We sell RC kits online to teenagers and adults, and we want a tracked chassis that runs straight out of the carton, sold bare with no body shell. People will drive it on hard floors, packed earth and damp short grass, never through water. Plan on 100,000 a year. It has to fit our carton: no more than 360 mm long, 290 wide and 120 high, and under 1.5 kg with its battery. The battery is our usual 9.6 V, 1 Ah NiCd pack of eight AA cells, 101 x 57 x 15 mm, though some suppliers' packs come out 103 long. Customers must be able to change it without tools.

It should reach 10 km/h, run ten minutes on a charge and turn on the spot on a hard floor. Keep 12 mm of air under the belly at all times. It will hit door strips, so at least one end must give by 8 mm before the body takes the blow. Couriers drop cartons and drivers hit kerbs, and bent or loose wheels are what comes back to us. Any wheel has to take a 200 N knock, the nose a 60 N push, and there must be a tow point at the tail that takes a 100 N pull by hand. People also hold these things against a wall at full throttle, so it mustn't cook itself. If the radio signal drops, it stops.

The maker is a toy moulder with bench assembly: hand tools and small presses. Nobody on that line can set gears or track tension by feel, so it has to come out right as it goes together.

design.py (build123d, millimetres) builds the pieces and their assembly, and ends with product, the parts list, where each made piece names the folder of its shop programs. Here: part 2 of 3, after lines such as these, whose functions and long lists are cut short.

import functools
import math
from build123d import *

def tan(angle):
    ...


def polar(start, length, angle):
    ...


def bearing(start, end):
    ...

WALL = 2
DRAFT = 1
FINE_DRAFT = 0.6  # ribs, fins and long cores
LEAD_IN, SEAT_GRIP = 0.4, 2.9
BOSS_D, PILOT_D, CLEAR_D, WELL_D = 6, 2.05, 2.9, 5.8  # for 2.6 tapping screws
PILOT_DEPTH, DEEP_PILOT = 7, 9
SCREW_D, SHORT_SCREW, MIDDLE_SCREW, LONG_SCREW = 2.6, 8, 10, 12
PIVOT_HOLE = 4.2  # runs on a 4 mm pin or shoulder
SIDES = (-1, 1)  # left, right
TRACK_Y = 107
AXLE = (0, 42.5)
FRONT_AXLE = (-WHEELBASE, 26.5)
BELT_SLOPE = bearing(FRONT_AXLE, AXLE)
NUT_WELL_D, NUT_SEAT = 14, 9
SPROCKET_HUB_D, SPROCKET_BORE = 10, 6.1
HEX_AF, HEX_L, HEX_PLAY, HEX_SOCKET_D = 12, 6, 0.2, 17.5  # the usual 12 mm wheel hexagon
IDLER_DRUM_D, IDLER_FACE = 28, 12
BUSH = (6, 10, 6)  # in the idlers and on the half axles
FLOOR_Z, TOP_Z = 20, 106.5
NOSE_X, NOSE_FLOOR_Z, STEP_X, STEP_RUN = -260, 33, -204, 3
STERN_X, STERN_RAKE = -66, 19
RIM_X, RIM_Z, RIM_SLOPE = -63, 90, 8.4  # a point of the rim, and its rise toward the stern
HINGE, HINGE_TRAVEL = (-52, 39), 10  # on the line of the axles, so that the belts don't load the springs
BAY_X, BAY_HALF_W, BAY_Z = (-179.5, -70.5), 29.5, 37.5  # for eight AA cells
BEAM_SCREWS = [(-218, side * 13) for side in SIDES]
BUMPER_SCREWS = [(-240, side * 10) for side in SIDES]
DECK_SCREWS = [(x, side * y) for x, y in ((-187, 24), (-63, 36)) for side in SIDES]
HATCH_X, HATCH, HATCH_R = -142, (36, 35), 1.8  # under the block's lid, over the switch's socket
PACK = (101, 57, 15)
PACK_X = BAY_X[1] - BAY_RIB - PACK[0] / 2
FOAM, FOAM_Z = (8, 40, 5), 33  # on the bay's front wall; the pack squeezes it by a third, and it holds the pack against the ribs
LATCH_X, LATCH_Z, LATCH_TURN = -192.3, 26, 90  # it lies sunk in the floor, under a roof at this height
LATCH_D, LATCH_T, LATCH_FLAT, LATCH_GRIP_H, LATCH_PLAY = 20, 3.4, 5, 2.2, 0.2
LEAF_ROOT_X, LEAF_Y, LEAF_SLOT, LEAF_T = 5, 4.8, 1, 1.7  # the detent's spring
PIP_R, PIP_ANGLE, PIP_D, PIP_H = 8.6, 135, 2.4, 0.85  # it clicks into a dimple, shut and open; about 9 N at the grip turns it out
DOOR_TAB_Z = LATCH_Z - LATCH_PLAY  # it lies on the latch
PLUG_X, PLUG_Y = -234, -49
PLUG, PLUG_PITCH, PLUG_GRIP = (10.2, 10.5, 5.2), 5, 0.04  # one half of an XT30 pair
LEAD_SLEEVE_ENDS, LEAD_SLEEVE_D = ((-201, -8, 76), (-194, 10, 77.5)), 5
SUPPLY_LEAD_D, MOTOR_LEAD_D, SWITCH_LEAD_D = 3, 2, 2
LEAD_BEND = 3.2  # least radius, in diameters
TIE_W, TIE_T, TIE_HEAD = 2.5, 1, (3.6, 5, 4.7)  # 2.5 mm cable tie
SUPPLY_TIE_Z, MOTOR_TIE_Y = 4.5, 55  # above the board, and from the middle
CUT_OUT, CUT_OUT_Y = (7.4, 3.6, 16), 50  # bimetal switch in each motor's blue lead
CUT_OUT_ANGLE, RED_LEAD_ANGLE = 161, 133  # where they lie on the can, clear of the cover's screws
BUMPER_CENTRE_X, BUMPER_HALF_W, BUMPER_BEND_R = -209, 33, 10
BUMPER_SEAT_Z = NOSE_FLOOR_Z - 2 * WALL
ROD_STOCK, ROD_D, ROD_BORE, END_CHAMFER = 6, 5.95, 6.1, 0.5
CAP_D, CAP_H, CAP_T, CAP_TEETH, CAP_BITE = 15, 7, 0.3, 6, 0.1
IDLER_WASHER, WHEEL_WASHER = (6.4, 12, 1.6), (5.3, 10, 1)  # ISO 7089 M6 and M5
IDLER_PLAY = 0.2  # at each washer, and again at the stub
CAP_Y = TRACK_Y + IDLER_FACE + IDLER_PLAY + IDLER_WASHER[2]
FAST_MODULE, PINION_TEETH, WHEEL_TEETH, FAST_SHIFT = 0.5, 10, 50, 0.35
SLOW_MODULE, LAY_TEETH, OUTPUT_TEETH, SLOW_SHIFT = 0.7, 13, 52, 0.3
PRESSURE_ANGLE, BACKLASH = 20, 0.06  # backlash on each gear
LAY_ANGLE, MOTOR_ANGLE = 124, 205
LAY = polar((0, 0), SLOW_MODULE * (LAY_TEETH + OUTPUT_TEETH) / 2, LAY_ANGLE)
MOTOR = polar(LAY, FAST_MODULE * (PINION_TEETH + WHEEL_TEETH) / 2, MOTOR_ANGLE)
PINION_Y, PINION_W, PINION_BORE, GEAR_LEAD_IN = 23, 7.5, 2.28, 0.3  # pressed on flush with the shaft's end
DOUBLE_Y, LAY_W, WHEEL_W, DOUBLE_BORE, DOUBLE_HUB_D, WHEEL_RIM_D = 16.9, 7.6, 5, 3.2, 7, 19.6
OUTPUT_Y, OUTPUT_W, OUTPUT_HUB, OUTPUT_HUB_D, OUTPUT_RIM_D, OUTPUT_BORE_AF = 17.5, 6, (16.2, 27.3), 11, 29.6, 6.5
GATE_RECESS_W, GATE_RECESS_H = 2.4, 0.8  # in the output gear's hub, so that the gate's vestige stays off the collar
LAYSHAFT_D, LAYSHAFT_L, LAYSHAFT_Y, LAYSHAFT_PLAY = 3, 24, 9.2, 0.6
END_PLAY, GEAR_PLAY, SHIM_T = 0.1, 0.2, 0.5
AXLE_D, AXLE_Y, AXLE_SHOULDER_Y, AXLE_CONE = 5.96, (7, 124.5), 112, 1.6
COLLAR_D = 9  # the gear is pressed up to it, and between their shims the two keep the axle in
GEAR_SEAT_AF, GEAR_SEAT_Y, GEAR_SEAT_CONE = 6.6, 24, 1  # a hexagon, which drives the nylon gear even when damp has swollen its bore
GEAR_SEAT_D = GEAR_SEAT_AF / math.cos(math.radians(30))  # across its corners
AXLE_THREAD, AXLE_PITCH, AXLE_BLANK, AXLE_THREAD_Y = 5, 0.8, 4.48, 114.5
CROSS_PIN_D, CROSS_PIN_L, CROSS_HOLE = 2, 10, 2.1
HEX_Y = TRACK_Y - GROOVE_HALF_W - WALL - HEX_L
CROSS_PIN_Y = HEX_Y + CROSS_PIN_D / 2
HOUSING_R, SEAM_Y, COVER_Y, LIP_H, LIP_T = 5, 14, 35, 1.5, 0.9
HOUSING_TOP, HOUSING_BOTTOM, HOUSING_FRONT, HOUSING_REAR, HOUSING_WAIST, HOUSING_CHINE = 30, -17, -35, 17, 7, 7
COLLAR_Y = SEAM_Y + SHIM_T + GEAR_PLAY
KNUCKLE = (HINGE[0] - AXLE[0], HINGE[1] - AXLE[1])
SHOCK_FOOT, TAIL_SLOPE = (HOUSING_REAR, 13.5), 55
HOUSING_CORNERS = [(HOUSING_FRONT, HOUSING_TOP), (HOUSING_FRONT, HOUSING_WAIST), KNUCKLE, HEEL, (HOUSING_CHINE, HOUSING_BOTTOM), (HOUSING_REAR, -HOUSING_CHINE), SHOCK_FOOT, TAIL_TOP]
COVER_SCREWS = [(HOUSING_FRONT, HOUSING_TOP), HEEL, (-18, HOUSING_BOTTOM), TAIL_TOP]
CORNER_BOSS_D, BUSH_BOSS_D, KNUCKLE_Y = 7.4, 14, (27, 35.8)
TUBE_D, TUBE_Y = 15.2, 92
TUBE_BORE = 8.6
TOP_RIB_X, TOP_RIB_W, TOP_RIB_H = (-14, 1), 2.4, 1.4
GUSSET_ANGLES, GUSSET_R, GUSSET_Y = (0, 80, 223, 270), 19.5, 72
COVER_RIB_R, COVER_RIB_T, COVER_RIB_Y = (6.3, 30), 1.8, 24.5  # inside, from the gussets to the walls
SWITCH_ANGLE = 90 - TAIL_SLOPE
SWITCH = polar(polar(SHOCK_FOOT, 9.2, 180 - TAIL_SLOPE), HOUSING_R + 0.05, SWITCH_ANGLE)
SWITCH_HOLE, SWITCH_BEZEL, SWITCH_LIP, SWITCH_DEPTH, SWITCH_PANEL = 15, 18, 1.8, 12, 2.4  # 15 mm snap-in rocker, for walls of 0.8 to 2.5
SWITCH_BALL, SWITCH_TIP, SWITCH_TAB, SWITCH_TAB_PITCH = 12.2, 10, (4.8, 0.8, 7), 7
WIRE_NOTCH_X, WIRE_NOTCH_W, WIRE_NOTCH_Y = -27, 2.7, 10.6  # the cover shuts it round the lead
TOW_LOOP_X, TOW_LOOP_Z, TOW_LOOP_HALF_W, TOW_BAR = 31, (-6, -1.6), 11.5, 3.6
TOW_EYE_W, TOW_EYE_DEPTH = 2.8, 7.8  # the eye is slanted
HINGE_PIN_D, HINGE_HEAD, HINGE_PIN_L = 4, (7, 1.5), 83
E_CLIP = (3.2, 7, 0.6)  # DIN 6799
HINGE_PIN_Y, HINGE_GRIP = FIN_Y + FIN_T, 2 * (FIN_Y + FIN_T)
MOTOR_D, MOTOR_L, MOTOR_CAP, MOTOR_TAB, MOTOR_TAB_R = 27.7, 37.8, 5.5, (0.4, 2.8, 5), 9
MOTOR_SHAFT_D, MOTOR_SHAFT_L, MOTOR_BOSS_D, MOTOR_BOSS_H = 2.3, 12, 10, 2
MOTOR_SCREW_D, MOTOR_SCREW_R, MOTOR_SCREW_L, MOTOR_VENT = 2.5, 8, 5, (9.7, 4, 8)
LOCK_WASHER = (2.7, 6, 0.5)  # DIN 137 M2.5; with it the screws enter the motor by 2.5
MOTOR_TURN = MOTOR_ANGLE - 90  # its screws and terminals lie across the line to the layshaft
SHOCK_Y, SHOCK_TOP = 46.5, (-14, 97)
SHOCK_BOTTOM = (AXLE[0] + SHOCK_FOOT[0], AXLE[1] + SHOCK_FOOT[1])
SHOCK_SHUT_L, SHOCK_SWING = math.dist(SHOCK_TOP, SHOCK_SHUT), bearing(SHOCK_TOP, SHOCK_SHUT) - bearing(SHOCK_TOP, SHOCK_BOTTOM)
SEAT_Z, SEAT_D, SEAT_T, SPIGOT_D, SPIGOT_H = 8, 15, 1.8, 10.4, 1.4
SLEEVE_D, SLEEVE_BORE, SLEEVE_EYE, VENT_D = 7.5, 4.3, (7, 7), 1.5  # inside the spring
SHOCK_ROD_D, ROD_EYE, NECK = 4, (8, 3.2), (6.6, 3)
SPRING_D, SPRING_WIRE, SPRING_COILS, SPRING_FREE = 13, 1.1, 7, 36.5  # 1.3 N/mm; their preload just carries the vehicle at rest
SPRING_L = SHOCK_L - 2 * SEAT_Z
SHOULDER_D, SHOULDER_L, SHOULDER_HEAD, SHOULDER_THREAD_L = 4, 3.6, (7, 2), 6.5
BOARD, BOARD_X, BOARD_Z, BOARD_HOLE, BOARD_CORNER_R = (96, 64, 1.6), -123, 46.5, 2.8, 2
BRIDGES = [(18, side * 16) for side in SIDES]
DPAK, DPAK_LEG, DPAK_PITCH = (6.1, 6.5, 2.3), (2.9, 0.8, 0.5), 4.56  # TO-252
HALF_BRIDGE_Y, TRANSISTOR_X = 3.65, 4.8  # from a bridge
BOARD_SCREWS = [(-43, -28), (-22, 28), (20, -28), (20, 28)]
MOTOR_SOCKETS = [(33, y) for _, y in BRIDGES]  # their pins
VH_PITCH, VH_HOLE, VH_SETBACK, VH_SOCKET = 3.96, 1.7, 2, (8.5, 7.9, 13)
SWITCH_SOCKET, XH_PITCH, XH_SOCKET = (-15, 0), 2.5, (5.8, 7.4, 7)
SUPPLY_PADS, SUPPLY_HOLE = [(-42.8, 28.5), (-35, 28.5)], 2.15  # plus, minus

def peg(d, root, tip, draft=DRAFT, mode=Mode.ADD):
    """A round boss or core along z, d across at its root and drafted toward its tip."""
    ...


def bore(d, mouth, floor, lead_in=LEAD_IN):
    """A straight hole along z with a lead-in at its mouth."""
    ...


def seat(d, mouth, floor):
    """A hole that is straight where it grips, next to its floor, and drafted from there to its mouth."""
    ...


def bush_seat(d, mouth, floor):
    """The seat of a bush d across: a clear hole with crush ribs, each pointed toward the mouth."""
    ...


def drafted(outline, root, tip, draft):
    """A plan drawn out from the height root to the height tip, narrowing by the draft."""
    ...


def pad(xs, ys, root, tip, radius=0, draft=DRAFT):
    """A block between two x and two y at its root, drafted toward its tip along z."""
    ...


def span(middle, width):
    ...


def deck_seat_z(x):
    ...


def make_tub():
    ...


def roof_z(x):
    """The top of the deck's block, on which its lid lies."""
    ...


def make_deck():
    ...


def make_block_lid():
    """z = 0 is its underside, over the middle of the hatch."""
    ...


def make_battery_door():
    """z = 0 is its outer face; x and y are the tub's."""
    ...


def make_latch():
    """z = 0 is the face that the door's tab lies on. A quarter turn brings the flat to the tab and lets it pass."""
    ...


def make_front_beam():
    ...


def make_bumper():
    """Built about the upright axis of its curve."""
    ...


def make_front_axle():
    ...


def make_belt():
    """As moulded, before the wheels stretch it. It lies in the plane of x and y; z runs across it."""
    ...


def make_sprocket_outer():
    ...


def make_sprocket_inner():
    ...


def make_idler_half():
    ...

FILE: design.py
def housing_wall(inset, root, tip, draft=DRAFT):
    """The rear housing's outline, inset at its root, drafted toward its tip along z."""
    with BuildSketch() as outline:
        Polygon(*HOUSING_CORNERS, align=None)
        offset(amount=HOUSING_R - inset)
    return drafted(outline.sketch, root, tip, draft)


def top_ribs(root, tip):
    """Two ribs across the top of the rear housing."""
    top = HOUSING_TOP + HOUSING_R - root * tan(DRAFT)
    for x in TOP_RIB_X:
        add(pad(span(x, TOP_RIB_W - 2 * root * tan(FINE_DRAFT)), (top - 1.4, top + TOP_RIB_H), root, tip, draft=FINE_DRAFT))


def switch_plane():
    """The switch's seat on the housing's tail: x across the vehicle, z outward."""
    return Plane(SWITCH, x_dir=(0, 0, 1), z_dir=(*polar((0, 0), 1, SWITCH_ANGLE), 0))


def tow_eye():
    """The opening in the tow loop. It runs square to the switch's axis, so that both draw on slides."""
    middle = ((HOUSING_REAR + HOUSING_R + WALL + TOW_LOOP_X - TOW_BAR) / 2, sum(TOW_LOOP_Z) / 2)
    with BuildPart() as eye:
        with Locations(Plane(middle, x_dir=(0, 0, 1), z_dir=(*polar((0, 0), 1, SWITCH_ANGLE - 90), 0))):
            add(pad(span(0, 2 * (TOW_LOOP_HALF_W - TOW_BAR)), span(0, TOW_EYE_W), TOW_EYE_DEPTH / 2, -TOW_EYE_DEPTH / 2, 1))
    return eye.part


@functools.cache
def make_gear_housing():
    """x and y are the vehicle's x and z from the rear axle; z runs to the left."""
    web, lay_face = WALL / 2, DOUBLE_Y - GEAR_PLAY - SHIM_T
    with BuildPart() as housing:
        add(housing_wall(0, 0, SEAM_Y - LIP_H))
        add(housing_wall(LIP_T + 0.35, SEAM_Y - LIP_H, SEAM_Y))
        add(housing_wall(WALL + 0.3, SEAM_Y, web), mode=Mode.SUBTRACT)
        top_ribs(0, SEAM_Y - LIP_H)
        with Locations(*COVER_SCREWS):
            peg(CORNER_BOSS_D, web, SEAM_Y)
            seat(PILOT_D, SEAM_Y, SEAM_Y - DEEP_PILOT)
            peg(PILOT_D, SEAM_Y - DEEP_PILOT, web, mode=Mode.SUBTRACT)
        peg(BUSH_BOSS_D, web, SEAM_Y)
        bush_seat(BUSH[1], SEAM_Y, SEAM_Y - BUSH[2])
        peg(TUBE_BORE, SEAM_Y - BUSH[2], web, mode=Mode.SUBTRACT)
        with Locations(LAY):
            peg(BOSS_D + 0.6, web, lay_face)
            seat(LAYSHAFT_D + 0.05, lay_face, LAYSHAFT_Y)
            peg(PILOT_D, LAYSHAFT_Y, web, mode=Mode.SUBTRACT)
        with Locations(KNUCKLE):
            peg(PIVOT_HOLE, 0, web, 0, Mode.SUBTRACT)
        add(pad(span(WIRE_NOTCH_X, WIRE_NOTCH_W), span(HOUSING_TOP + HOUSING_R, 4 * WALL), SEAM_Y, WIRE_NOTCH_Y, draft=5), mode=Mode.SUBTRACT)
        add(pad((HOUSING_REAR + HOUSING_R - 1, TOW_LOOP_X), TOW_LOOP_Z, 0, TOW_LOOP_HALF_W, 0.9))
        mirror(about=Plane.XY)
        add(tow_eye(), mode=Mode.SUBTRACT)
        with Locations(switch_plane()):
            peg(SWITCH_BEZEL + 0.6, 0, -0.8, -20)
            peg(SWITCH_HOLE, 0, -SWITCH_DEPTH - 0.5, 0, Mode.SUBTRACT)
            with Locations((0, 0, -SWITCH_DEPTH - SWITCH_TAB[2] / 2)):
                Box(WALL + 0.2, SWITCH_TAB_PITCH + 2.4, SWITCH_TAB[2] + 2, mode=Mode.SUBTRACT)  # room for its terminals in the web
    return housing.part


@functools.cache
def make_left_gear_cover():
    """In the housing's coordinates."""
    inside, seam_inset = COVER_Y - WALL, (SEAM_Y - LIP_H) * tan(DRAFT)
    lay_face, thrust_face = DOUBLE_Y + LAY_W + WHEEL_W + GEAR_PLAY + SHIM_T, OUTPUT_HUB[1] + GEAR_PLAY + SHIM_T
    spokes = [Rot(0, 0, angle) for angle in GUSSET_ANGLES]
    with BuildPart() as gusset:
        with BuildSketch(Plane.XY.offset(COVER_Y)):
            with Locations((GUSSET_R / 2, 0)):
                Rectangle(GUSSET_R, WALL)
        with BuildSketch(Plane.XY.offset(GUSSET_Y)):
            with Locations((TUBE_D / 4 - 0.3, 0)):
                Rectangle(TUBE_D / 2 - 0.6, WALL - 2 * (GUSSET_Y - COVER_Y) * tan(FINE_DRAFT))
        loft()
    with BuildPart() as room:
        add(housing_wall(seam_inset + WALL, SEAM_Y, inside))
        with Locations(*COVER_SCREWS):
            peg(WELL_D + 2.8, SEAM_Y, inside, -DRAFT / 2 - 0.1, Mode.SUBTRACT)
        with Locations(KNUCKLE, SHOCK_FOOT):
            peg(CORNER_BOSS_D, inside, KNUCKLE_Y[0] + 3, mode=Mode.SUBTRACT)
        peg(BUSH_BOSS_D - 1, inside, thrust_face, mode=Mode.SUBTRACT)
        with Locations(*spokes):
            add(pad(COVER_RIB_R, span(0, COVER_RIB_T), inside, COVER_RIB_Y, draft=FINE_DRAFT), mode=Mode.SUBTRACT)
        with Locations(LAY):
            peg(BOSS_D, inside, lay_face, mode=Mode.SUBTRACT)
    with BuildPart() as cover:
        add(housing_wall(seam_inset, SEAM_Y - LIP_H + END_PLAY, COVER_Y))
        fillet(cover.faces().sort_by(Axis.Z)[-1].edges(), 0.6)
        top_ribs(SEAM_Y - LIP_H + END_PLAY, COVER_Y - 1)
        add(housing_wall(seam_inset + LIP_T, SEAM_Y - LIP_H, SEAM_Y), mode=Mode.SUBTRACT)
        add(room.part, mode=Mode.SUBTRACT)
        peg(TUBE_D, COVER_Y, TUBE_Y, FINE_DRAFT)
        fillet(cover.edges().filter_by(GeomType.CIRCLE).filter_by(lambda edge: abs(edge.radius - TUBE_D / 2) < 0.01), WALL / 2)
        with Locations(*spokes):
            add(gusset.part)
        peg(TUBE_BORE, thrust_face, TUBE_Y - BUSH[2], FINE_DRAFT, Mode.SUBTRACT)
        bush_seat(BUSH[1], TUBE_Y, TUBE_Y - BUSH[2])
        with Locations(*COVER_SCREWS):
            peg(WELL_D, COVER_Y, SEAM_Y + WALL, FINE_DRAFT, Mode.SUBTRACT)
            peg(CLEAR_D, SEAM_Y, SEAM_Y + WALL, 0, Mode.SUBTRACT)
        with Locations(KNUCKLE):
            peg(CORNER_BOSS_D, COVER_Y, KNUCKLE_Y[1])
            bore(PIVOT_HOLE, KNUCKLE_Y[1], KNUCKLE_Y[0])
        with Locations(SHOCK_FOOT):
            peg(CORNER_BOSS_D, COVER_Y, SHOCK_Y - SHOULDER_L / 2)
            bore(PILOT_D, SHOCK_Y - SHOULDER_L / 2, SHOCK_Y - SHOULDER_L / 2 - PILOT_DEPTH, 0.2)
            peg(PILOT_D, SHOCK_Y - SHOULDER_L / 2 - PILOT_DEPTH, inside - 1, mode=Mode.SUBTRACT)
        with Locations(LAY):
            bore(LAYSHAFT_D + 0.05, lay_face, LAYSHAFT_Y + LAYSHAFT_L + LAYSHAFT_PLAY)
        with Locations(MOTOR):
            bore(MOTOR_BOSS_D + 0.1, COVER_Y, inside)
            with PolarLocations(MOTOR_SCREW_R, 2, MOTOR_TURN):
                peg(MOTOR_SCREW_D + 0.3, COVER_Y, inside, 0, Mode.SUBTRACT)
    return cover.part


@functools.cache
def make_right_gear_cover():
    with BuildPart() as cover:
        add(make_left_gear_cover())
        mirror(about=Plane.XY, mode=Mode.REPLACE)
    return cover.part


def spur(module, teeth, shift, z):
    """An involute gear's outline at the height z, with a tooth on +x."""
    pitch_r = module * teeth / 2
    base_r, tip_r, root_r = pitch_r * math.cos(math.radians(PRESSURE_ANGLE)), pitch_r + module * (1 + shift), pitch_r - module * (1.25 - shift)
    thickness = module * (math.pi / 2 + 2 * shift * tan(PRESSURE_ANGLE)) - BACKLASH

    def involute(r):
        roll = math.acos(min(base_r / r, 1))
        return math.tan(roll) - roll

    def flank(r, side):
        return polar((0, 0), r, side * math.degrees(thickness / (2 * pitch_r) + involute(pitch_r) - involute(r)))

    start = max(base_r, root_r)
    with BuildSketch(Plane.XY.offset(z)) as outline:
        with BuildLine():
            for side in SIDES:
                Spline([flank(start + (tip_r - start) * (k / 4) ** 1.5, side) for k in range(5)])
                Line(flank(root_r - 0.2, side), flank(start, side))
            ThreePointArc(flank(tip_r, -1), (tip_r, 0), flank(tip_r, 1))
            Line(flank(root_r - 0.2, -1), flank(root_r - 0.2, 1))
        shape = make_face(mode=Mode.PRIVATE)
        Circle(root_r)
        with PolarLocations(0, teeth):
            add(shape)
    return outline.sketch


@functools.cache
def make_pinion():
    with BuildPart() as pinion:
        extrude(spur(FAST_MODULE, PINION_TEETH, FAST_SHIFT, 0), PINION_W, dir=(0, 0, 1))
        bore(PINION_BORE, PINION_W, 0, GEAR_LEAD_IN)
    return pinion.part


@functools.cache
def make_double_gear():
    top = LAY_W + WHEEL_W
    with BuildPart() as gear:
        extrude(spur(SLOW_MODULE, LAY_TEETH, SLOW_SHIFT, 0), LAY_W, dir=(0, 0, 1))
        extrude(spur(FAST_MODULE, WHEEL_TEETH, -FAST_SHIFT, LAY_W), WHEEL_W, dir=(0, 0, 1))
        peg(WHEEL_RIM_D, top, LAY_W + WALL, mode=Mode.SUBTRACT)
        peg(DOUBLE_HUB_D, LAY_W + WALL, top)
        bore(DOUBLE_BORE, 0, top, GEAR_LEAD_IN)
    return gear.part


@functools.cache
def make_output_gear():
    """z = 0 is the middle of its teeth."""
    ends = [y - OUTPUT_Y - OUTPUT_W / 2 for y in OUTPUT_HUB]
    with BuildPart() as gear:
        extrude(spur(SLOW_MODULE, OUTPUT_TEETH, -SLOW_SHIFT, -OUTPUT_W / 2), OUTPUT_W, dir=(0, 0, 1))
        for side, end in zip(SIDES, ends):
            peg(OUTPUT_RIM_D, side * OUTPUT_W / 2, side * WALL / 2, mode=Mode.SUBTRACT)
            peg(OUTPUT_HUB_D, side * WALL / 2, end)
        with BuildSketch(Plane.XY.offset(ends[0])):
            RegularPolygon(OUTPUT_BORE_AF / 2, 6, major_radius=False)
        extrude(amount=ends[1] - ends[0], mode=Mode.SUBTRACT)
        chamfer(gear.faces().sort_by(Axis.Z)[0].inner_wires()[0].edges(), LEAD_IN)
        with Locations((0, 0, ends[0])):
            Box(GATE_RECESS_W, OUTPUT_HUB_D, GATE_RECESS_H, align=(Align.CENTER, Align.MIN, Align.MIN), mode=Mode.SUBTRACT)
    return gear.part


@functools.cache
def make_half_axle():
    """z is the distance from the vehicle's middle; it has a collar and a hexagon for the gear, and ends in an M5 thread."""
    with BuildPart() as axle:
        peg(GEAR_SEAT_D, OUTPUT_HUB[0], GEAR_SEAT_Y, 0)
        with Locations((0, 0, GEAR_SEAT_Y + GEAR_SEAT_CONE / 2)):
            Cone(GEAR_SEAT_D / 2, AXLE_D / 2, GEAR_SEAT_CONE)
        with BuildSketch():
            RegularPolygon(GEAR_SEAT_AF / 2, 6, major_radius=False)
        extrude(amount=AXLE_SHOULDER_Y, mode=Mode.INTERSECT)
        peg(AXLE_D, AXLE_Y[0], AXLE_SHOULDER_Y, 0)
        peg(COLLAR_D, COLLAR_Y, OUTPUT_HUB[0], 0)
        with Locations((0, 0, AXLE_SHOULDER_Y + AXLE_CONE / 2)):
            Cone(AXLE_D / 2, AXLE_BLANK / 2, AXLE_CONE)
        peg(AXLE_BLANK, AXLE_SHOULDER_Y, AXLE_THREAD_Y, 0)
        peg(AXLE_THREAD, AXLE_THREAD_Y, AXLE_Y[1], 0)
        ends = axle.edges().filter_by(GeomType.CIRCLE).sort_by(Axis.Z)
        chamfer([ends[0], ends[-1]], END_CHAMFER)
        with Locations(Location((0, 0, CROSS_PIN_Y), (0, 90, 0))):
            Cylinder(CROSS_HOLE / 2, 2 * AXLE_D, mode=Mode.SUBTRACT)
    return axle.part


@functools.cache
def make_hex_drive():
    with BuildPart() as drive:
        with BuildSketch():
            RegularPolygon(HEX_AF / 2, 6, major_radius=False)
        extrude(amount=HEX_L, taper=FINE_DRAFT)
        chamfer(drive.edges().group_by(Axis.Z)[-1], LEAD_IN)
        bore(SPROCKET_BORE, 0, HEX_L)
        add(pad(span(0, CROSS_PIN_L + 0.4), span(0, CROSS_PIN_D + 0.15), 0, CROSS_PIN_D), mode=Mode.SUBTRACT)
    return drive.part


@functools.cache
def make_hinge_pin():
    """z = 0 is under its head."""
    head_d, head_h = HINGE_HEAD
    with BuildPart() as pin:
        peg(head_d, 0, head_h, 0)
        peg(HINGE_PIN_D, 0, -HINGE_PIN_L, 0)
        rims = pin.edges().filter_by(GeomType.CIRCLE).sort_by(Axis.Z)
        chamfer([rims[0], rims[-1]], END_CHAMFER)
        groove = (-HINGE_GRIP, -HINGE_GRIP - E_CLIP[2] - 0.05)
        peg(HINGE_PIN_D, *groove, 0, Mode.SUBTRACT)
        peg(E_CLIP[0], *groove, 0)
    return pin.part


def shock_end(stem_d, stem_z, eye):
    """Eye, neck, spring seat and stem of a shock part. The seat's faces are slightly coned, as it is moulded lying down."""
    eye_d, eye_w = eye
    cone = SEAT_D / 2 * tan(DRAFT)
    back, spigot = SEAT_Z - SEAT_T, SEAT_Z + SPIGOT_H
    with BuildPart() as end:
        with BuildSketch(Plane.XZ):
            Polygon((0, back - cone), (SEAT_D / 2, back), (SEAT_D / 2, SEAT_Z - cone / 6), (SPIGOT_D / 2, SEAT_Z + cone / 8), (SPIGOT_D / 2 - 0.3, spigot - cone / 2), (stem_d / 2, spigot), (stem_d / 2, stem_z - LEAD_IN), (stem_d / 2 - LEAD_IN, stem_z), (0, stem_z + cone / 3), align=None)
        revolve(axis=Axis.Z)
        with Locations(Plane.XZ):
            for side in SIDES:
                add(pad(span(0, NECK[0]), (0, back + 0.5), 0, side * NECK[1] / 2))
                peg(eye_d, 0, side * eye_w / 2)
    return end.part


SLEEVE_L = SHOCK_SHUT_L - SEAT_Z - SPIGOT_H  # its mouth meets the rod's seat at full bump


@functools.cache
def make_shock_sleeve():
    with BuildPart() as sleeve:
        add(shock_end(SLEEVE_D, SLEEVE_L, SLEEVE_EYE))
        peg(SLEEVE_BORE, SEAT_Z - 0.5, SLEEVE_L + 1, -0.3, Mode.SUBTRACT)
        with Locations(Plane.XZ):
            peg(PILOT_D, -SEAT_D, SEAT_D, 0, Mode.SUBTRACT)
            with Locations((0, SEAT_Z + SPIGOT_H + VENT_D)):
                peg(VENT_D, -SEAT_D, SEAT_D, 0, Mode.SUBTRACT)
    return sleeve.part


@functools.cache
def make_shock_rod():
    with BuildPart() as rod:
        add(shock_end(SHOCK_ROD_D, SHOCK_SHUT_L - SEAT_Z - 0.5, ROD_EYE))
        with Locations(Plane.XZ):
            peg(PIVOT_HOLE, -SEAT_D, SEAT_D, 0, Mode.SUBTRACT)
    return rod.part


def ring(bore_d, d, length, edge=0):
    """A washer, shim or bush standing on z = 0."""
    with BuildPart() as part:
        peg(d, 0, length, 0)
        peg(bore_d, 0, length, 0, Mode.SUBTRACT)
        if edge:
            chamfer(part.edges().filter_by(GeomType.CIRCLE), edge)
    return part.part


@functools.cache
def make_spring():
    return ring(SPRING_D - 2 * SPRING_WIRE, SPRING_D, SPRING_L)


@functools.cache
def make_control_board():
    length, width, thickness = BOARD
    with BuildPart() as board:
        with BuildSketch():
            RectangleRounded(length, width, BOARD_CORNER_R)
            with Locations(*BOARD_SCREWS):
                Circle(BOARD_HOLE / 2, mode=Mode.SUBTRACT)
            with Locations(*SUPPLY_PADS):
                Circle(SUPPLY_HOLE / 2, mode=Mode.SUBTRACT)
            with Locations(*[(x, y + side * VH_PITCH / 2) for x, y in MOTOR_SOCKETS for side in SIDES]):
                Circle(VH_HOLE / 2, mode=Mode.SUBTRACT)
        extrude(amount=thickness)
    return board.part


# Bought parts


def pan_screw(d, length, head_d, head_h, point, shoulder=None):
    """A pan-head screw with a cross recess; z = 0 is under its head."""
    with BuildPart() as screw:
        peg(head_d, 0, head_h, 0)
        fillet(screw.edges().sort_by(Axis.Z)[-1], 0.45 * head_h)
        with Locations((0, 0, head_h)):
            with PolarLocations(0, 2, angular_range=180):
                Box(0.55 * head_d, 0.14 * head_d, 1.2 * head_h, mode=Mode.SUBTRACT)
        if shoulder:
            peg(shoulder[0], 0, -shoulder[1], 0)
        peg(d, 0, point - length, 0)
        peg(d, point - length, -length, 27 if point > 1 else 45)
    return screw.part


@functools.cache
def make_tapping_screw(length):
    return pan_screw(SCREW_D, length, 4.9, 2.16, 2.08)


def make_motor_screw():
    return pan_screw(MOTOR_SCREW_D, MOTOR_SCREW_L, 5, 2.1, 0.3)


def make_shoulder_screw():
    return pan_screw(SCREW_D, SHOULDER_L + SHOULDER_THREAD_L, *SHOULDER_HEAD, 0.9, (SHOULDER_D, SHOULDER_L))


def make_wheel_nut():
    """ISO 7040 M5."""
    with BuildPart() as nut:
        with BuildSketch():
            RegularPolygon(4, 6, major_radius=False)
        extrude(amount=4.7)
        peg(7.5, 4.7, 6.2, 20)
        peg(AXLE_THREAD, 0, 6.2, 0, Mode.SUBTRACT)
    return nut.part


def dowel(d, length):
    with BuildPart() as pin:
        peg(d, 0, length, 0)
        chamfer(pin.edges().filter_by(GeomType.CIRCLE), d / 10)
    return pin.part


def make_e_clip():
    groove_d, d, thickness = E_CLIP
    with BuildPart() as clip:
        with BuildSketch():
            Circle(d / 2)
            Circle(groove_d / 2, mode=Mode.SUBTRACT)
            Rectangle(d, 0.85 * groove_d, align=(Align.MIN, Align.CENTER), mode=Mode.SUBTRACT)
        extrude(amount=thickness)
    return clip.part


def make_axle_cap():
    """A dome over a toothed spring washer, whose teeth bite into the axle."""
    dome_r = (CAP_D - ROD_STOCK) / 2
    with BuildPart() as cap:
        peg(CAP_D, 0, CAP_H, 0)
        fillet(cap.edges().sort_by(Axis.Z)[-1], dome_r)
        with BuildSketch(Plane.XZ) as hollow:
            with Locations((0, CAP_T)):
                Rectangle(CAP_D / 2 - CAP_T, CAP_H - 2 * CAP_T, align=Align.MIN)
            fillet(hollow.vertices().group_by(Axis.Y)[-1].sort_by(Axis.X)[-1], dome_r - CAP_T)
        revolve(axis=Axis.Z, mode=Mode.SUBTRACT)
        peg(ROD_D - CAP_BITE, 0, CAP_T, 0, Mode.SUBTRACT)
        with PolarLocations(ROD_D / 2, CAP_TEETH):
            Box(3, 0.9, 4 * CAP_T, mode=Mode.SUBTRACT)
    return cap.part


def make_motor():
    """z = 0 is its seat; the shaft points to +z."""
    with BuildPart() as motor:
        peg(MOTOR_D, 0, MOTOR_CAP - MOTOR_L, 0)
        fillet(motor.faces().sort_by(Axis.Z)[-1].edges(), 0.9)
        peg(MOTOR_D - 1, MOTOR_CAP - MOTOR_L, -MOTOR_L, 0)
        peg(MOTOR_BOSS_D, 0, MOTOR_BOSS_H, 0)
        peg(MOTOR_BOSS_D, -MOTOR_L, -MOTOR_L - MOTOR_TAB[2] / 2, 0)
        peg(MOTOR_SHAFT_D + 0.04, MOTOR_BOSS_H, -MOTOR_BOSS_H - 1, 0, Mode.SUBTRACT)
        with Locations(*[(side * MOTOR_TAB_R, 0, -MOTOR_L - MOTOR_TAB[2] / 2) for side in SIDES]):
            Box(*MOTOR_TAB)
        with PolarLocations(MOTOR_SCREW_R, 2):
            peg(MOTOR_SCREW_D, 0, -4, 0, Mode.SUBTRACT)
        with Locations(*[(0, side * MOTOR_D / 2, MOTOR_CAP - MOTOR_L + MOTOR_VENT[2]) for side in SIDES]):
            Box(*MOTOR_VENT, mode=Mode.SUBTRACT)
    return motor.part


def make_motor_shaft():
    with BuildPart() as shaft:
        peg(MOTOR_SHAFT_D, -MOTOR_BOSS_H - 0.9, MOTOR_SHAFT_L, 0)
        chamfer(shaft.edges().group_by(Axis.Z)[-1], 0.2)
    return shaft.part


def make_capacitor():
    """A ceramic disc with its leads spread to the motor's terminals."""
    with BuildPart() as capacitor:
        Cylinder(2.5, 2)
        fillet(capacitor.edges().filter_by(GeomType.CIRCLE), 0.8)
        Cylinder(0.3, 2 * MOTOR_TAB_R - MOTOR_TAB[0], rotation=(0, 90, 0))
    return capacitor.part


def make_cut_out():
    """A flat can, along z."""
    width, height, length = CUT_OUT
    with BuildPart() as cut_out:
        with BuildSketch():
            SlotOverall(width, height, rotation=90)
        extrude(amount=length / 2, both=True)
    return cut_out.part


def taut_loop(rounds, grow=0):
    """The face inside a band drawn tight round circles, each a centre and a diameter, listed anticlockwise."""
    circles = [(centre, d / 2 + grow) for centre, d in rounds]
    following = circles[1:] + circles[:1]
    leaving = [bearing(a, b) - math.degrees(math.acos((ra - rb) / math.dist(a, b))) for (a, ra), (b, rb) in zip(circles, following)]
    with BuildLine() as band:
        for (a, ra), (b, rb), start, end in zip(circles, following, leaving[-1:] + leaving, leaving):
            CenterArc(a, ra, start, (end - start) % 360)
            Line(polar(a, ra, end), polar(b, rb, end))
    return Face(band.wire())


def make_cable_tie(rounds):
    """Its head lies toward -x."""
    inside, outside = taut_loop(rounds), taut_loop(rounds, TIE_T)
    with BuildPart() as tie:
        with BuildSketch():
            add(outside)
            add(inside, mode=Mode.SUBTRACT)
        extrude(amount=TIE_W / 2, both=True)
        with Locations((inside.bounding_box().min.X - TIE_T / 4, 0)):
            Box(*TIE_HEAD, align=(Align.MAX, Align.CENTER, Align.CENTER))
    return tie.part


def make_switch():
    r = SWITCH_HOLE / 2 - 0.05
    with BuildPart() as body:
        peg(SWITCH_BEZEL, 0, SWITCH_LIP, 0)
        fillet(body.edges().group_by(Axis.Z)[-1], SWITCH_LIP / 2)
        peg(2 * r, 0, -SWITCH_DEPTH, 0)
        with BuildSketch(Plane.XZ):
            Polygon((r - 1, 1 - SWITCH_DEPTH), (r - 0.5, 1 - SWITCH_DEPTH), (r + 0.55, -SWITCH_PANEL), (r - 1, -SWITCH_PANEL), align=None)
            mirror(about=Plane.YZ)
        extrude(amount=2, both=True)  # sprung wings
        Sphere(SWITCH_BALL / 2 + 0.2, mode=Mode.SUBTRACT)
        with Locations(*[(0, side * SWITCH_TAB_PITCH / 2, -SWITCH_DEPTH - SWITCH_TAB[2] / 2) for side in SIDES]):
            Box(*SWITCH_TAB)
    return body.part


def make_switch_rocker():
    r = SWITCH_BALL / 2
    with BuildPart() as rocker:
        with Locations(Rot(SWITCH_TIP, 0, 0)):
            Sphere(r)
            with Locations((0, 0, -r)):
                Box(2 * r, 2 * r, r, mode=Mode.SUBTRACT)
            for side, align in ((1, Align.MIN), (-1, Align.MAX)):
                with Locations(Location((0, 0, SWITCH_LIP + 0.6), (side * SWITCH_TIP, 0, 0))):
                    Box(3 * r, 3 * r, 2 * r, align=(Align.CENTER, align, Align.MIN), mode=Mode.SUBTRACT)
    return rocker.part


def make_battery_pack():
    length, width, height = PACK
    with BuildPart() as pack:
        with BuildSketch(Plane.YZ):
            RectangleRounded(width, height, 5, align=(Align.CENTER, Align.MIN))
        extrude(amount=length / 2, both=True)
    return pack.part


def block(size, edge=0.4):
    """A plug, chip or pad standing on z = 0."""
    with BuildPart() as part:
        Box(*size, align=(Align.CENTER, Align.CENTER, Align.MIN))
        chamfer(part.edges().filter_by(Axis.Z), edge)
    return part.part


def make_transistor():
    """Its legs point to -x."""
    standing = (Align.CENTER, Align.CENTER, Align.MIN)
    with BuildPart() as transistor:
        add(block(DPAK))
        with Locations((DPAK[0] / 2, 0)):
            Box(2, DPAK[1] - 1.2, DPAK_LEG[2], align=standing)
        with Locations(*[(-(DPAK[0] + DPAK_LEG[0]) / 2, side * DPAK_PITCH / 2) for side in SIDES]):
            Box(*DPAK_LEG, align=standing)
    return transistor.part


def make_supply_plug(nose):
    """One half of an XT30 pair, mating at y = 0; nose is ADD on the half that enters, SUBTRACT on the other."""
    width, length, height = PLUG
    with BuildPart() as plug:
        with Locations((0, length / 2, height / 2)):
            Box(*PLUG)
        with BuildSketch(Plane.XZ) as key:
            with Locations((0, height / 2)):
                Rectangle(width - 2 + (PLUG_GRIP if nose == Mode.ADD else 0), height - 1.6)
            chamfer(key.vertices().group_by(Axis.Y)[-1], 1)
        extrude(amount=5 if nose == Mode.ADD else -5, mode=nose)
    return plug.part


def make_socket(size):
    """A two-pin header with a keyway, open toward +z."""
    with BuildPart() as socket:
        add(block(size))
        with Locations((0, 0, size[2] / 2 + 2)):
            Box(size[0] - 1.6, size[1] - 1.6, size[2], mode=Mode.SUBTRACT)
            with Locations((size[0] / 2, 0)):
                Box(2, 2, size[2], mode=Mode.SUBTRACT)
    return socket.part


def make_plug(size):
    """The plug in that header, with its key."""
    with BuildPart() as plug:
        with Locations((0, 0, size[2] / 2 + 2.5)):
            Box(size[0] - 1.6, size[1] - 1.6 + PLUG_GRIP, size[2] + 1)
            with Locations((size[0] / 2 - 0.8, 0)):
                Box(1.6, 1.8, size[2] + 1)
    return plug.part


# Places


def lateral(place, side, y, turn=0):
    """At place, x and z, and y out on one side; z points outward, x at the angle turn above aft."""
    dx, dz = polar((0, 0), 1, turn)
    return Plane((place[0], side * y, place[1]), x_dir=(dx, 0, dz), z_dir=(0, side, 0)).location


def rear(place):
    return AXLE[0] + place[0], AXLE[1] + place[1]


def on_board(place, z=0):
    return Pos(BOARD_X + place[0], place[1], BOARD_Z + BOARD[2] + z)


def on_shock(side, eye, toward):
    return Plane((eye[0], side * SHOCK_Y, eye[1]), x_dir=(toward[1] - eye[1], 0, eye[0] - toward[0]), z_dir=(toward[0] - eye[0], 0, toward[1] - eye[1])).location


FLIP = Rot(180, 0, 0)
HOUSING = lateral(AXLE, -1, 0)
SWITCH_SEAT = HOUSING * switch_plane().location
# Each gear is turned so that a tooth stands in a gap of its mate.
OUTPUT_TURN = BELT_SLOPE  # as its axle
LAY_TURN = LAY_ANGLE + 180 + 180 / LAY_TEETH + (LAY_ANGLE - OUTPUT_TURN) * OUTPUT_TEETH / LAY_TEETH
PINION_TURN = MOTOR_ANGLE + 180 + 180 / PINION_TEETH + (MOTOR_ANGLE - LAY_TURN) * WHEEL_TEETH / PINION_TEETH
MOTORS = [lateral(rear(MOTOR), side, COVER_Y, MOTOR_TURN) * FLIP for side in SIDES]
SPROCKETS = [lateral(AXLE, side, TRACK_Y, BELT_SLOPE) for side in SIDES]
IDLERS = [lateral(FRONT_AXLE, side, TRACK_Y) for side in SIDES]
MOTOR_HEADERS = [on_board((x + VH_SETBACK, y), VH_SOCKET[0] / 2) * Rot(0, 90, 0) * Rot(0, 0, 180) for x, y in MOTOR_SOCKETS]
MOTOR_LEAD_R, CUT_OUT_R = (MOTOR_D + MOTOR_LEAD_D) / 2 + 0.05, (MOTOR_D + CUT_OUT[1]) / 2
LID_SEAT = Pos(HATCH_X, 0, roof_z(HATCH_X)) * Rot(0, -RIM_SLOPE, 0)
LATCH_SEAT = Pos(LATCH_X, 0, DOOR_TAB_Z)
SUPPLY_MIDDLE, SUPPLY_PITCH = tuple(sum(pair) / 2 for pair in zip(*SUPPLY_PADS)), math.dist(*SUPPLY_PADS)
HALF_BRIDGES = [on_board((x, y + side * HALF_BRIDGE_Y)) for x, y in BRIDGES for side in SIDES]

if __name__ == "__main__":
    short_screw, middle_screw, long_screw = (make_tapping_screw(length) for length in (SHORT_SCREW, MIDDLE_SCREW, LONG_SCREW))
    shoulder_screw, lock_washer = make_shoulder_screw(), ring(*LOCK_WASHER)
    motor, motor_shaft, motor_screw, capacitor = make_motor(), make_motor_shaft(), make_motor_screw(), make_capacitor()
    bush, axle_shim, lay_shim = ring(*BUSH, 0.3), ring(6, 12, SHIM_T), ring(3, 6, SHIM_T)

    idler_washer, wheel_washer, wheel_nut, axle_cap = ring(*IDLER_WASHER), ring(*WHEEL_WASHER), make_wheel_nut(), make_axle_cap()
    layshaft, cross_pin = dowel(LAYSHAFT_D, LAYSHAFT_L), dowel(CROSS_PIN_D, CROSS_PIN_L)
    transistor, cut_out = make_transistor(), make_cut_out()
    motor_socket, motor_plug = make_socket(VH_SOCKET), make_plug(VH_SOCKET)
    cut_out_edges = [((CUT_OUT_R, way * (CUT_OUT[0] - CUT_OUT[1]) / 2), CUT_OUT[1]) for way in SIDES]
    motor_tie = make_cable_tie([((0, 0), MOTOR_D), (polar((0, 0), MOTOR_LEAD_R, RED_LEAD_ANGLE - CUT_OUT_ANGLE), MOTOR_LEAD_D), *cut_out_edges])
    supply_tie = make_cable_tie([((way * SUPPLY_PITCH / 2, 0), SUPPLY_LEAD_D) for way in SIDES])
    assembly = Compound(children=[
        Pos() * make_tub(),  # Tub-1
        Pos() * make_deck(),  # Deck-1
        *[Pos(x, y, deck_seat_z(x)) * short_screw for x, y in DECK_SCREWS],  # Deck screw
        LID_SEAT * make_block_lid(),  # Block lid-1
        Pos() * make_front_beam(),  # Front beam-1
        *[Pos(x, y, NOSE_FLOOR_Z - WALL) * FLIP * middle_screw for x, y in BEAM_SCREWS],  # Beam screw
        Pos(BUMPER_CENTRE_X, 0) * make_bumper(),  # Bumper-1
        *[Pos(x, y, BUMPER_SEAT_Z) * FLIP * long_screw for x, y in BUMPER_SCREWS],  # Bumper screw
        lateral(FRONT_AXLE, 1, 0) * make_front_axle(),  # Front axle-1
        *[place * make_idler_half() for place in IDLERS],  # Idler outer half
        *[place * FLIP * Rot(0, 0, 90) * make_idler_half() for place in IDLERS],  # Idler inner half
        *[place * Pos(0, 0, z) * bush for place in IDLERS for z in (-IDLER_FACE, IDLER_FACE - BUSH[2])],  # Idler bush
        *[place * Pos(0, 0, z) * idler_washer for place in IDLERS for z in (-IDLER_FACE - IDLER_PLAY - IDLER_WASHER[2], IDLER_FACE + IDLER_PLAY)],  # Idler washer
        *[lateral(FRONT_AXLE, side, CAP_Y) * axle_cap for side in SIDES],  # Axle cap
        *[lateral((0, 0), -1, -side * TRACK_Y) * make_belt() for side in SIDES],  # Belt
        Pos(PACK_X, 0, FLOOR_Z + WALL) * make_battery_pack(),  # Battery pack-1
        Pos(BAY_X[0], 0, FLOOR_Z) * Rot(0, 90 + DRAFT, 0) * Pos(FLOOR_Z - FOAM_Z, 0) * block(FOAM),  # Foam pad-1
        Pos(0, 0, FLOOR_Z) * make_battery_door(),  # Battery door-1
        LATCH_SEAT * make_latch(),  # Latch-1
        Pos(LATCH_X, 0, LATCH_Z - SHOULDER_L) * FLIP * shoulder_screw,  # Latch screw-1
        Pos(PLUG_X, PLUG_Y, NOSE_FLOOR_Z) * make_supply_plug(Mode.SUBTRACT),  # Supply socket-1
        Pos(PLUG_X, PLUG_Y, NOSE_FLOOR_Z) * Rot(0, 0, 180) * make_supply_plug(Mode.ADD),  # Battery plug-1
        Plane(LEAD_SLEEVE_ENDS[0], z_dir=Vector(LEAD_SLEEVE_ENDS[1]) - LEAD_SLEEVE_ENDS[0]).location * ring(SUPPLY_LEAD_D + 0.1, LEAD_SLEEVE_D, math.dist(*LEAD_SLEEVE_ENDS)),  # Lead sleeve-1
        Pos(BOARD_X, 0, BOARD_Z) * make_control_board(),  # Control board-1
        on_board(SUPPLY_MIDDLE, SUPPLY_TIE_Z) * Rot(0, 0, 180) * supply_tie,  # Supply tie-1
        *[on_board(place) * short_screw for place in BOARD_SCREWS],  # Board screw
        *[place * Pos(-TRANSISTOR_X, 0) * transistor for place in HALF_BRIDGES],  # High-side transistor
        *[place * Rot(0, 0, 180) * Pos(-TRANSISTOR_X, 0) * transistor for place in HALF_BRIDGES],  # Low-side transistor
        *[place * motor_socket for place in MOTOR_HEADERS],  # Motor socket
        *[place * motor_plug for place in MOTOR_HEADERS],  # Motor plug
        on_board(SWITCH_SOCKET) * make_socket(XH_SOCKET),  # Switch socket-1
        on_board(SWITCH_SOCKET) * make_plug(XH_SOCKET),  # Switch plug-1
        HOUSING * make_gear_housing(),  # Gear housing-1
        HOUSING * make_left_gear_cover(),  # Left gear cover-1
        HOUSING * make_right_gear_cover(),  # Right gear cover-1
        *[lateral(rear(place), side, SEAM_Y + WALL) * middle_screw for side in SIDES for place in COVER_SCREWS],  # Cover screw
        SWITCH_SEAT * make_switch(),  # Power switch-1
        SWITCH_SEAT * make_switch_rocker(),  # Switch rocker-1
        *[place * motor for place in MOTORS],  # Motor
        *[place * motor_shaft for place in MOTORS],  # Motor shaft
        *[place * Pos(way * MOTOR_SCREW_R, 0, WALL) * lock_washer for place in MOTORS for way in SIDES],  # Lock washer
        *[place * Pos(way * MOTOR_SCREW_R, 0, WALL + LOCK_WASHER[2]) * motor_screw for place in MOTORS for way in SIDES],  # Motor screw
        *[place * Pos(0, 0, 1 - MOTOR_L - MOTOR_TAB[2]) * capacitor for place in MOTORS],  # Capacitor
        *[lateral(rear(MOTOR), side, CUT_OUT_Y + CUT_OUT[2] / 2, CUT_OUT_ANGLE) * Pos(CUT_OUT_R, 0) * cut_out for side in SIDES],  # Thermal cut-out
        *[lateral(rear(MOTOR), -1, -side * MOTOR_TIE_Y, CUT_OUT_ANGLE) * motor_tie for side in SIDES],  # Motor tie
        *[lateral(rear(MOTOR), side, PINION_Y, PINION_TURN) * make_pinion() for side in SIDES],  # Pinion
        *[lateral(rear(LAY), side, LAYSHAFT_Y) * layshaft for side in SIDES],  # Layshaft
        *[lateral(rear(LAY), side, DOUBLE_Y, LAY_TURN) * make_double_gear() for side in SIDES],  # Double gear
        *[lateral(rear(LAY), side, y) * lay_shim for side in SIDES for y in (DOUBLE_Y - GEAR_PLAY - SHIM_T, DOUBLE_Y + LAY_W + WHEEL_W + GEAR_PLAY)],  # Layshaft shim
        *[lateral(AXLE, side, OUTPUT_Y + OUTPUT_W / 2, OUTPUT_TURN) * make_output_gear() for side in SIDES],  # Output gear
        *[lateral(AXLE, side, 0, BELT_SLOPE) * make_half_axle() for side in SIDES],  # Half axle
        *[lateral(AXLE, side, y) * axle_shim for side in SIDES for y in (SEAM_Y, OUTPUT_HUB[1] + GEAR_PLAY)],  # Axle shim
        *[lateral(AXLE, side, y - BUSH[2]) * bush for side in SIDES for y in (SEAM_Y, TUBE_Y)],  # Bush
        *[lateral(AXLE, side, CROSS_PIN_Y, BELT_SLOPE) * Rot(0, 90, 0) * Pos(0, 0, -CROSS_PIN_L / 2) * cross_pin for side in SIDES],  # Cross pin
        *[lateral(AXLE, side, HEX_Y, BELT_SLOPE) * make_hex_drive() for side in SIDES],  # Hex drive
        *[place * FLIP * make_sprocket_inner() for place in SPROCKETS],  # Sprocket inner half
        *[place * make_sprocket_outer() for place in SPROCKETS],  # Sprocket outer half
        *[place * Pos(0, 0, NUT_SEAT) * wheel_washer for place in SPROCKETS],  # Wheel washer
        *[place * Pos(0, 0, NUT_SEAT + WHEEL_WASHER[2]) * wheel_nut for place in SPROCKETS],  # Wheel nut
        lateral(HINGE, -1, HINGE_PIN_Y) * make_hinge_pin(),  # Hinge pin-1
        lateral(HINGE, 1, HINGE_PIN_Y, 90 - STERN_RAKE) * make_e_clip(),  # E-clip-1
        *[on_shock(side, SHOCK_TOP, SHOCK_BOTTOM) * make_shock_sleeve() for side in SIDES],  # Shock sleeve
        *[on_shock(side, SHOCK_BOTTOM, SHOCK_TOP) * make_shock_rod() for side in SIDES],  # Shock rod
        *[on_shock(side, SHOCK_TOP, SHOCK_BOTTOM) * Pos(0, 0, SEAT_Z) * make_spring() for side in SIDES],  # Spring
        *[lateral(SHOCK_TOP, side, SHOCK_Y + SLEEVE_EYE[1] / 2 + SHOULDER_L) * shoulder_screw for side in SIDES],  # Upper shock screw
        *[lateral(SHOCK_BOTTOM, side, SHOCK_Y + SHOULDER_L / 2) * shoulder_screw for side in SIDES],  # Lower shock screw
    ])

    def made(folder, material, finish, **more):
        return {"folder": folder, "material": material, "finish": finish, **more}

    def bought(name, material, finish, grams, **more):
        return {"bought": name, "material": material, "finish": finish, "grams": grams, **more}

    def copies(piece, *numbers):
        return [f"{piece}-{number}" for number in numbers]

    def point(place, y):
        return [place[0], y, place[1]]

    def thread(male, d, pitch, start, end):
        return {"male": male, "d": d, "pitch": pitch, "from": start, "to": end}

    WHEEL_KNOCK, BUMPER_KNOCK, HAND_PULL = 200, 60, 100  # newtons: a kerb or a landing on one wheel, the bumper's lip before it folds back, and a hand on the tow loop
    BLACK, Y_AXIS = "#222228 plastic", [0, 1, 0]
    X, Y, Z = Vector(1, 0, 0), Vector(0, 1, 0), Vector(0, 0, 1)
    HANDS = [(1, -1, "left"), (2, 1, "right")]  # copy number, side, name
    MOTOR_NAME = "small brushed DC motor 380, 9.6 V, 18000 rpm, 0.011 N m and 2.6 A at best efficiency, 0.07 N m at standstill"
    SWITCH_NAME = "snap-in on-off switch with a red rocker, 15 mm hole, 3 A 30 V"
    pieces = {
        "Tub": made("tub", "ABS", BLACK),
        "Deck": made("deck", "ABS", "#2c2e35 plastic"),
        "Block lid": made("block_lid", "ABS", "#2c2e35 plastic"),
        "Front beam": made("front_beam", "PA6-GF30", BLACK),
        "Bumper": made("bumper", "PP", BLACK),
        "Battery door": made("battery_door", "ABS", BLACK),
        "Latch": made("latch", "acetal (POM)", BLACK),
        "Front axle": made("front_axle", "alloy steel 42CrMo4", "zinc steel"),
        "Idler outer half": made("idler_half", "ABS", "#55555c plastic"),
        "Idler inner half": made("idler_half", "ABS", BLACK),
        "Sprocket outer half": made("sprocket_outer", "ABS", "#55555c plastic"),
        "Sprocket inner half": made("sprocket_inner", "ABS", BLACK),
        "Belt": made("belt", "rubber NR", "#6b707c rubber"),
        "Gear housing": made("gear_housing", "ABS", BLACK),
        "Left gear cover": made("left_gear_cover", "ABS", BLACK),
        "Right gear cover": made("right_gear_cover", "ABS", BLACK),
        "Pinion": made("pinion", "brass C360", "brass"),
        "Double gear": made("double_gear", "acetal (POM)", "white plastic"),
        "Output gear": made("output_gear", "PA6", "white plastic"),
        "Half axle": made("half_axle", "bolt steel 23MnB4", "zinc steel", threads=[thread(True, AXLE_THREAD, AXLE_PITCH, [0, 0, AXLE_THREAD_Y], [0, 0, AXLE_Y[1]])]),
        "Hex drive": made("hex_drive", "PA6-GF30", BLACK),
        "Hinge pin": made("hinge_pin", "cold-heading steel C10C", "zinc steel"),
        "Shock sleeve": made("shock_sleeve", "acetal (POM)", BLACK),
        "Shock rod": made("shock_rod", "PA6", BLACK),
        "Spring": made("spring", "spring steel", "zinc steel"),
        "Control board": made("control_board", "FR4", "green"),
        "Motor": bought(MOTOR_NAME, "steel", "zinc steel", 70, threads=[thread(False, MOTOR_SCREW_D, 0.45, [way * MOTOR_SCREW_R, 0, 0], [way * MOTOR_SCREW_R, 0, -3]) for way in SIDES]),
        "Motor shaft": bought(MOTOR_NAME, "steel", "steel", 0.5),
        "Capacitor": bought("ceramic disc capacitor 100 nF 50 V", "ceramic", "#c8863c plastic", 0.2),
        "Thermal cut-out": bought("bimetal thermal cut-out, opens at 75 C and resets itself, 10 A 16 V", "steel", "zinc steel", 1.5),
        "Power switch": bought(SWITCH_NAME, "pa6", "black plastic", 2.5),
        "Switch rocker": bought(SWITCH_NAME, "pc", "#d02a3c plastic", 0.6),
        "Battery pack": bought("NiCd battery pack 9.6 V 1 Ah, eight AA cells and a resettable fuse, sleeved, with leads", "steel", "#2e5aa0 plastic", 200),
        "Foam pad": bought("self-adhesive soft foam pad 40 x 8 x 5", "foam", "black rubber", 0.2),
        "Battery plug": bought("XT30 plug, keyed, 15 A", "pa6", "#8a90a0 plastic", 1),
        "Supply socket": bought("XT30 socket, keyed, 15 A", "pa6", "#8a90a0 plastic", 1),
        "High-side transistor": bought("QM6015D P-channel MOSFET, 60 V 35 A, TO-252", "epoxy", "black plastic", 0.33),
        "Low-side transistor": bought("QM6006D N-channel MOSFET, 60 V 35 A, TO-252", "epoxy", "black plastic", 0.33),
        "Motor socket": bought("JST VH 2-pin side-entry header, 10 A", "pa6", "white plastic", 0.8),
        "Motor plug": bought("JST VH 2-pin plug, keyed, 10 A", "pa6", "white plastic", 0.6),
        "Switch socket": bought("JST XH 2-pin header, 3 A", "pa6", "white plastic", 0.3),
        "Switch plug": bought("JST XH 2-pin plug, keyed, 3 A", "pa6", "white plastic", 0.2),
        **{name: bought("sintered bronze bush 6 x 10 x 6", "sintered bronze SINT-A50, oil-soaked", "bronze, brass-coloured", 2) for name in ("Bush", "Idler bush")},
        "Axle shim": bought("shim ring 6 x 12 x 0.5, steel, DIN 988", "steel", "steel", 0.33),
        "Layshaft shim": bought("shim ring 3 x 6 x 0.5, steel, DIN 988", "steel", "steel", 0.08),
        "Axle cap": bought("push-on axle cap 6 mm, domed, steel", "spring steel", "zinc steel", 1.2),
        "Supply tie": bought("nylon cable tie, 2.5 wide, drawn round two leads", "pa6", "black plastic", 0.15),
        "Motor tie": bought("nylon cable tie, 2.5 wide, drawn round a motor, its cut-out and a lead", "pa6", "black plastic", 0.35),
        "Lead sleeve": bought("heat-shrink sleeve over the lead's splice", "rubber", "black rubber", 0.2),
        **{name: bought("shoulder tapping screw 4 x 3.6, thread 2.6 x 6.5", "steel", "zinc steel", 1.1, threads=[thread(True, SCREW_D, -1.17, [0, 0, -SHOULDER_L], [0, 0, -SHOULDER_L - SHOULDER_THREAD_L])]) for name in ("Latch screw", "Upper shock screw", "Lower shock screw")},
        **{name: {"bought": f"TAPPING {SCREW_D}x{SHORT_SCREW}"} for name in ("Deck screw", "Board screw")},
        **{name: {"bought": f"TAPPING {SCREW_D}x{MIDDLE_SCREW}"} for name in ("Beam screw", "Cover screw")},
        "Bumper screw": {"bought": f"TAPPING {SCREW_D}x{LONG_SCREW}"},
        "Motor screw": {"bought": f"ISO7045 M{MOTOR_SCREW_D}x{MOTOR_SCREW_L}"},
        "Lock washer": {"bought": f"DIN137 M{MOTOR_SCREW_D}"},
        "Layshaft": {"bought": f"ISO2338 {LAYSHAFT_D}x{LAYSHAFT_L}"},
        "Cross pin": {"bought": f"ISO2338 {CROSS_PIN_D}x{CROSS_PIN_L}"},
        "Idler washer": {"bought": "ISO7089 M6"},
        "Wheel washer": {"bought": "ISO7089 M5"},
        "Wheel nut": {"bought": "ISO7040 M5"},
        "E-clip": {"bought": "DIN6799 3.2"},
    }

    def both(*names):
        return [copy for name in names for copy in copies(name, 1, 2)]

    def four(*names):
        return [copy for name in names for copy in copies(name, 1, 2, 3, 4)]

    def hinge(name, on, place, y, **more):
        return {"name": name, "type": "hinge", "on": on, "moves": name, "at": point(place, y), "axis": Y_AXIS, **more}

    def put(names, way=None, travel=None, **more):
        return {"put": [names] if isinstance(names, str) else names, **({"from": way, "travel": travel} if way else {}), **more}

    def lead(d, finish, *stretches):
        """A lead along stretches of corners, each stretch on one body; every corner is rounded."""
        corners = [(body, Vector(*place)) for body, places in stretches for place in places]
        ways = [(b - a).normalized() for (_, a), (_, b) in zip(corners, corners[1:])]
        through = [[*corners[0], ways[0]]]
        for (_, last), (body, corner), (_, following), before, after in zip(corners, corners[1:], corners[2:], ways, ways[1:]):
            half_turn = before.get_angle(after) / 2
            setback = max(LEAD_BEND * d * tan(half_turn), min(abs(corner - last), abs(following - corner)) / 3)
            middle = corner + setback * tan(half_turn / 2) * (after - before).normalized()
            through += [[body, corner - setback * before, before], [body, middle, (before + after).normalized()], [body, corner + setback * after, after]]
        return {"d": d, "finish": finish, "through": [*through, [*corners[-1], ways[-1]]]}

    shock_way = Vector(SHOCK_BOTTOM[0] - SHOCK_TOP[0], 0, SHOCK_BOTTOM[1] - SHOCK_TOP[1]).normalized()
    switch_way, cut_out_way = SWITCH_SEAT.z_axis.direction, lateral(AXLE, 1, 0, CUT_OUT_ANGLE).x_axis.direction
    bodies = {
        "frame": ["Tub-1"],
        "rear unit": ["Gear housing-1", "Left gear cover-1", "Right gear cover-1", "Power switch-1", *copies("Cover screw", *range(1, 9)), *both("Motor", "Capacitor", "Thermal cut-out", "Motor tie", "Layshaft", "Lower shock screw"), *four("Motor screw", "Lock washer", "Bush", "Axle shim", "Layshaft shim")],
        "rocker": ["Switch rocker-1"],
        "latch": ["Latch-1"],
    }
    joints = [
        {**hinge("rear unit", "frame", HINGE, 0, range=[0, HINGE_TRAVEL], holds_by="load"), "axis": -Y},  # the two springs hold it on its stop, and bumps move it
        {"name": "rocker", "type": "hinge", "on": "rear unit", "moves": "rocker", "at": SWITCH_SEAT.position, "axis": -SWITCH_SEAT.x_axis.direction, "range": [0, 2 * SWITCH_TIP], "holds_by": ["Switch rocker-1", "Power switch-1"]},
        {"name": "latch", "type": "hinge", "on": "frame", "moves": "latch", "at": [LATCH_X, 0, FLOOR_Z], "axis": Z, "range": [0, LATCH_TURN], "holds_by": ["detent", "Tub-1"]},
    ]
    leaf_root = (LATCH_SEAT * Pos(LEAF_ROOT_X, (LEAF_Y + LATCH_D / 2) / 2, -LEAF_T / 2)).position
    limbs = [{"name": "detent", "of": "Latch-1", "box": [[-LATCH_D / 2, LEAF_Y - LEAF_SLOT / 2, -LATCH_T], [LEAF_ROOT_X - 0.5, LATCH_D / 2 + 1, PIP_H + 1]], "at": leaf_root, "axis": -Y, "range": [0, 4]}]
    joins = [
        ["Power switch-1", "Gear housing-1", "snap"],
        ["Block lid-1", "Deck-1", "snap"],
        ["Foam pad-1", "Tub-1", "glue"],
        ["Supply socket-1", "Front beam-1", "snap"],
        ["Battery plug-1", "Supply socket-1", "press"],  # its sprung contacts hold it, and a hand unplugs it
        ["Switch socket-1", "Control board-1", "solder"],
        ["Switch plug-1", "Switch socket-1", "press"],  # a detent holds it, and a hand unplugs it
    ]
    stops = [{"joint": "rear unit", "at": 0, "between": ["Gear housing-1", "Tub-1"]}, {"joint": "rear unit", "at": HINGE_TRAVEL, "between": ["Shock sleeve-1", "Shock rod-1"]}]
    stops += [{"joint": "latch", "at": angle, "between": ["Latch-1", "Tub-1"]} for angle in (0, LATCH_TURN)]
    loops, couples, springs, drives, units, gearing, shocks, wheels = [], [], [], [], [], [], [], []
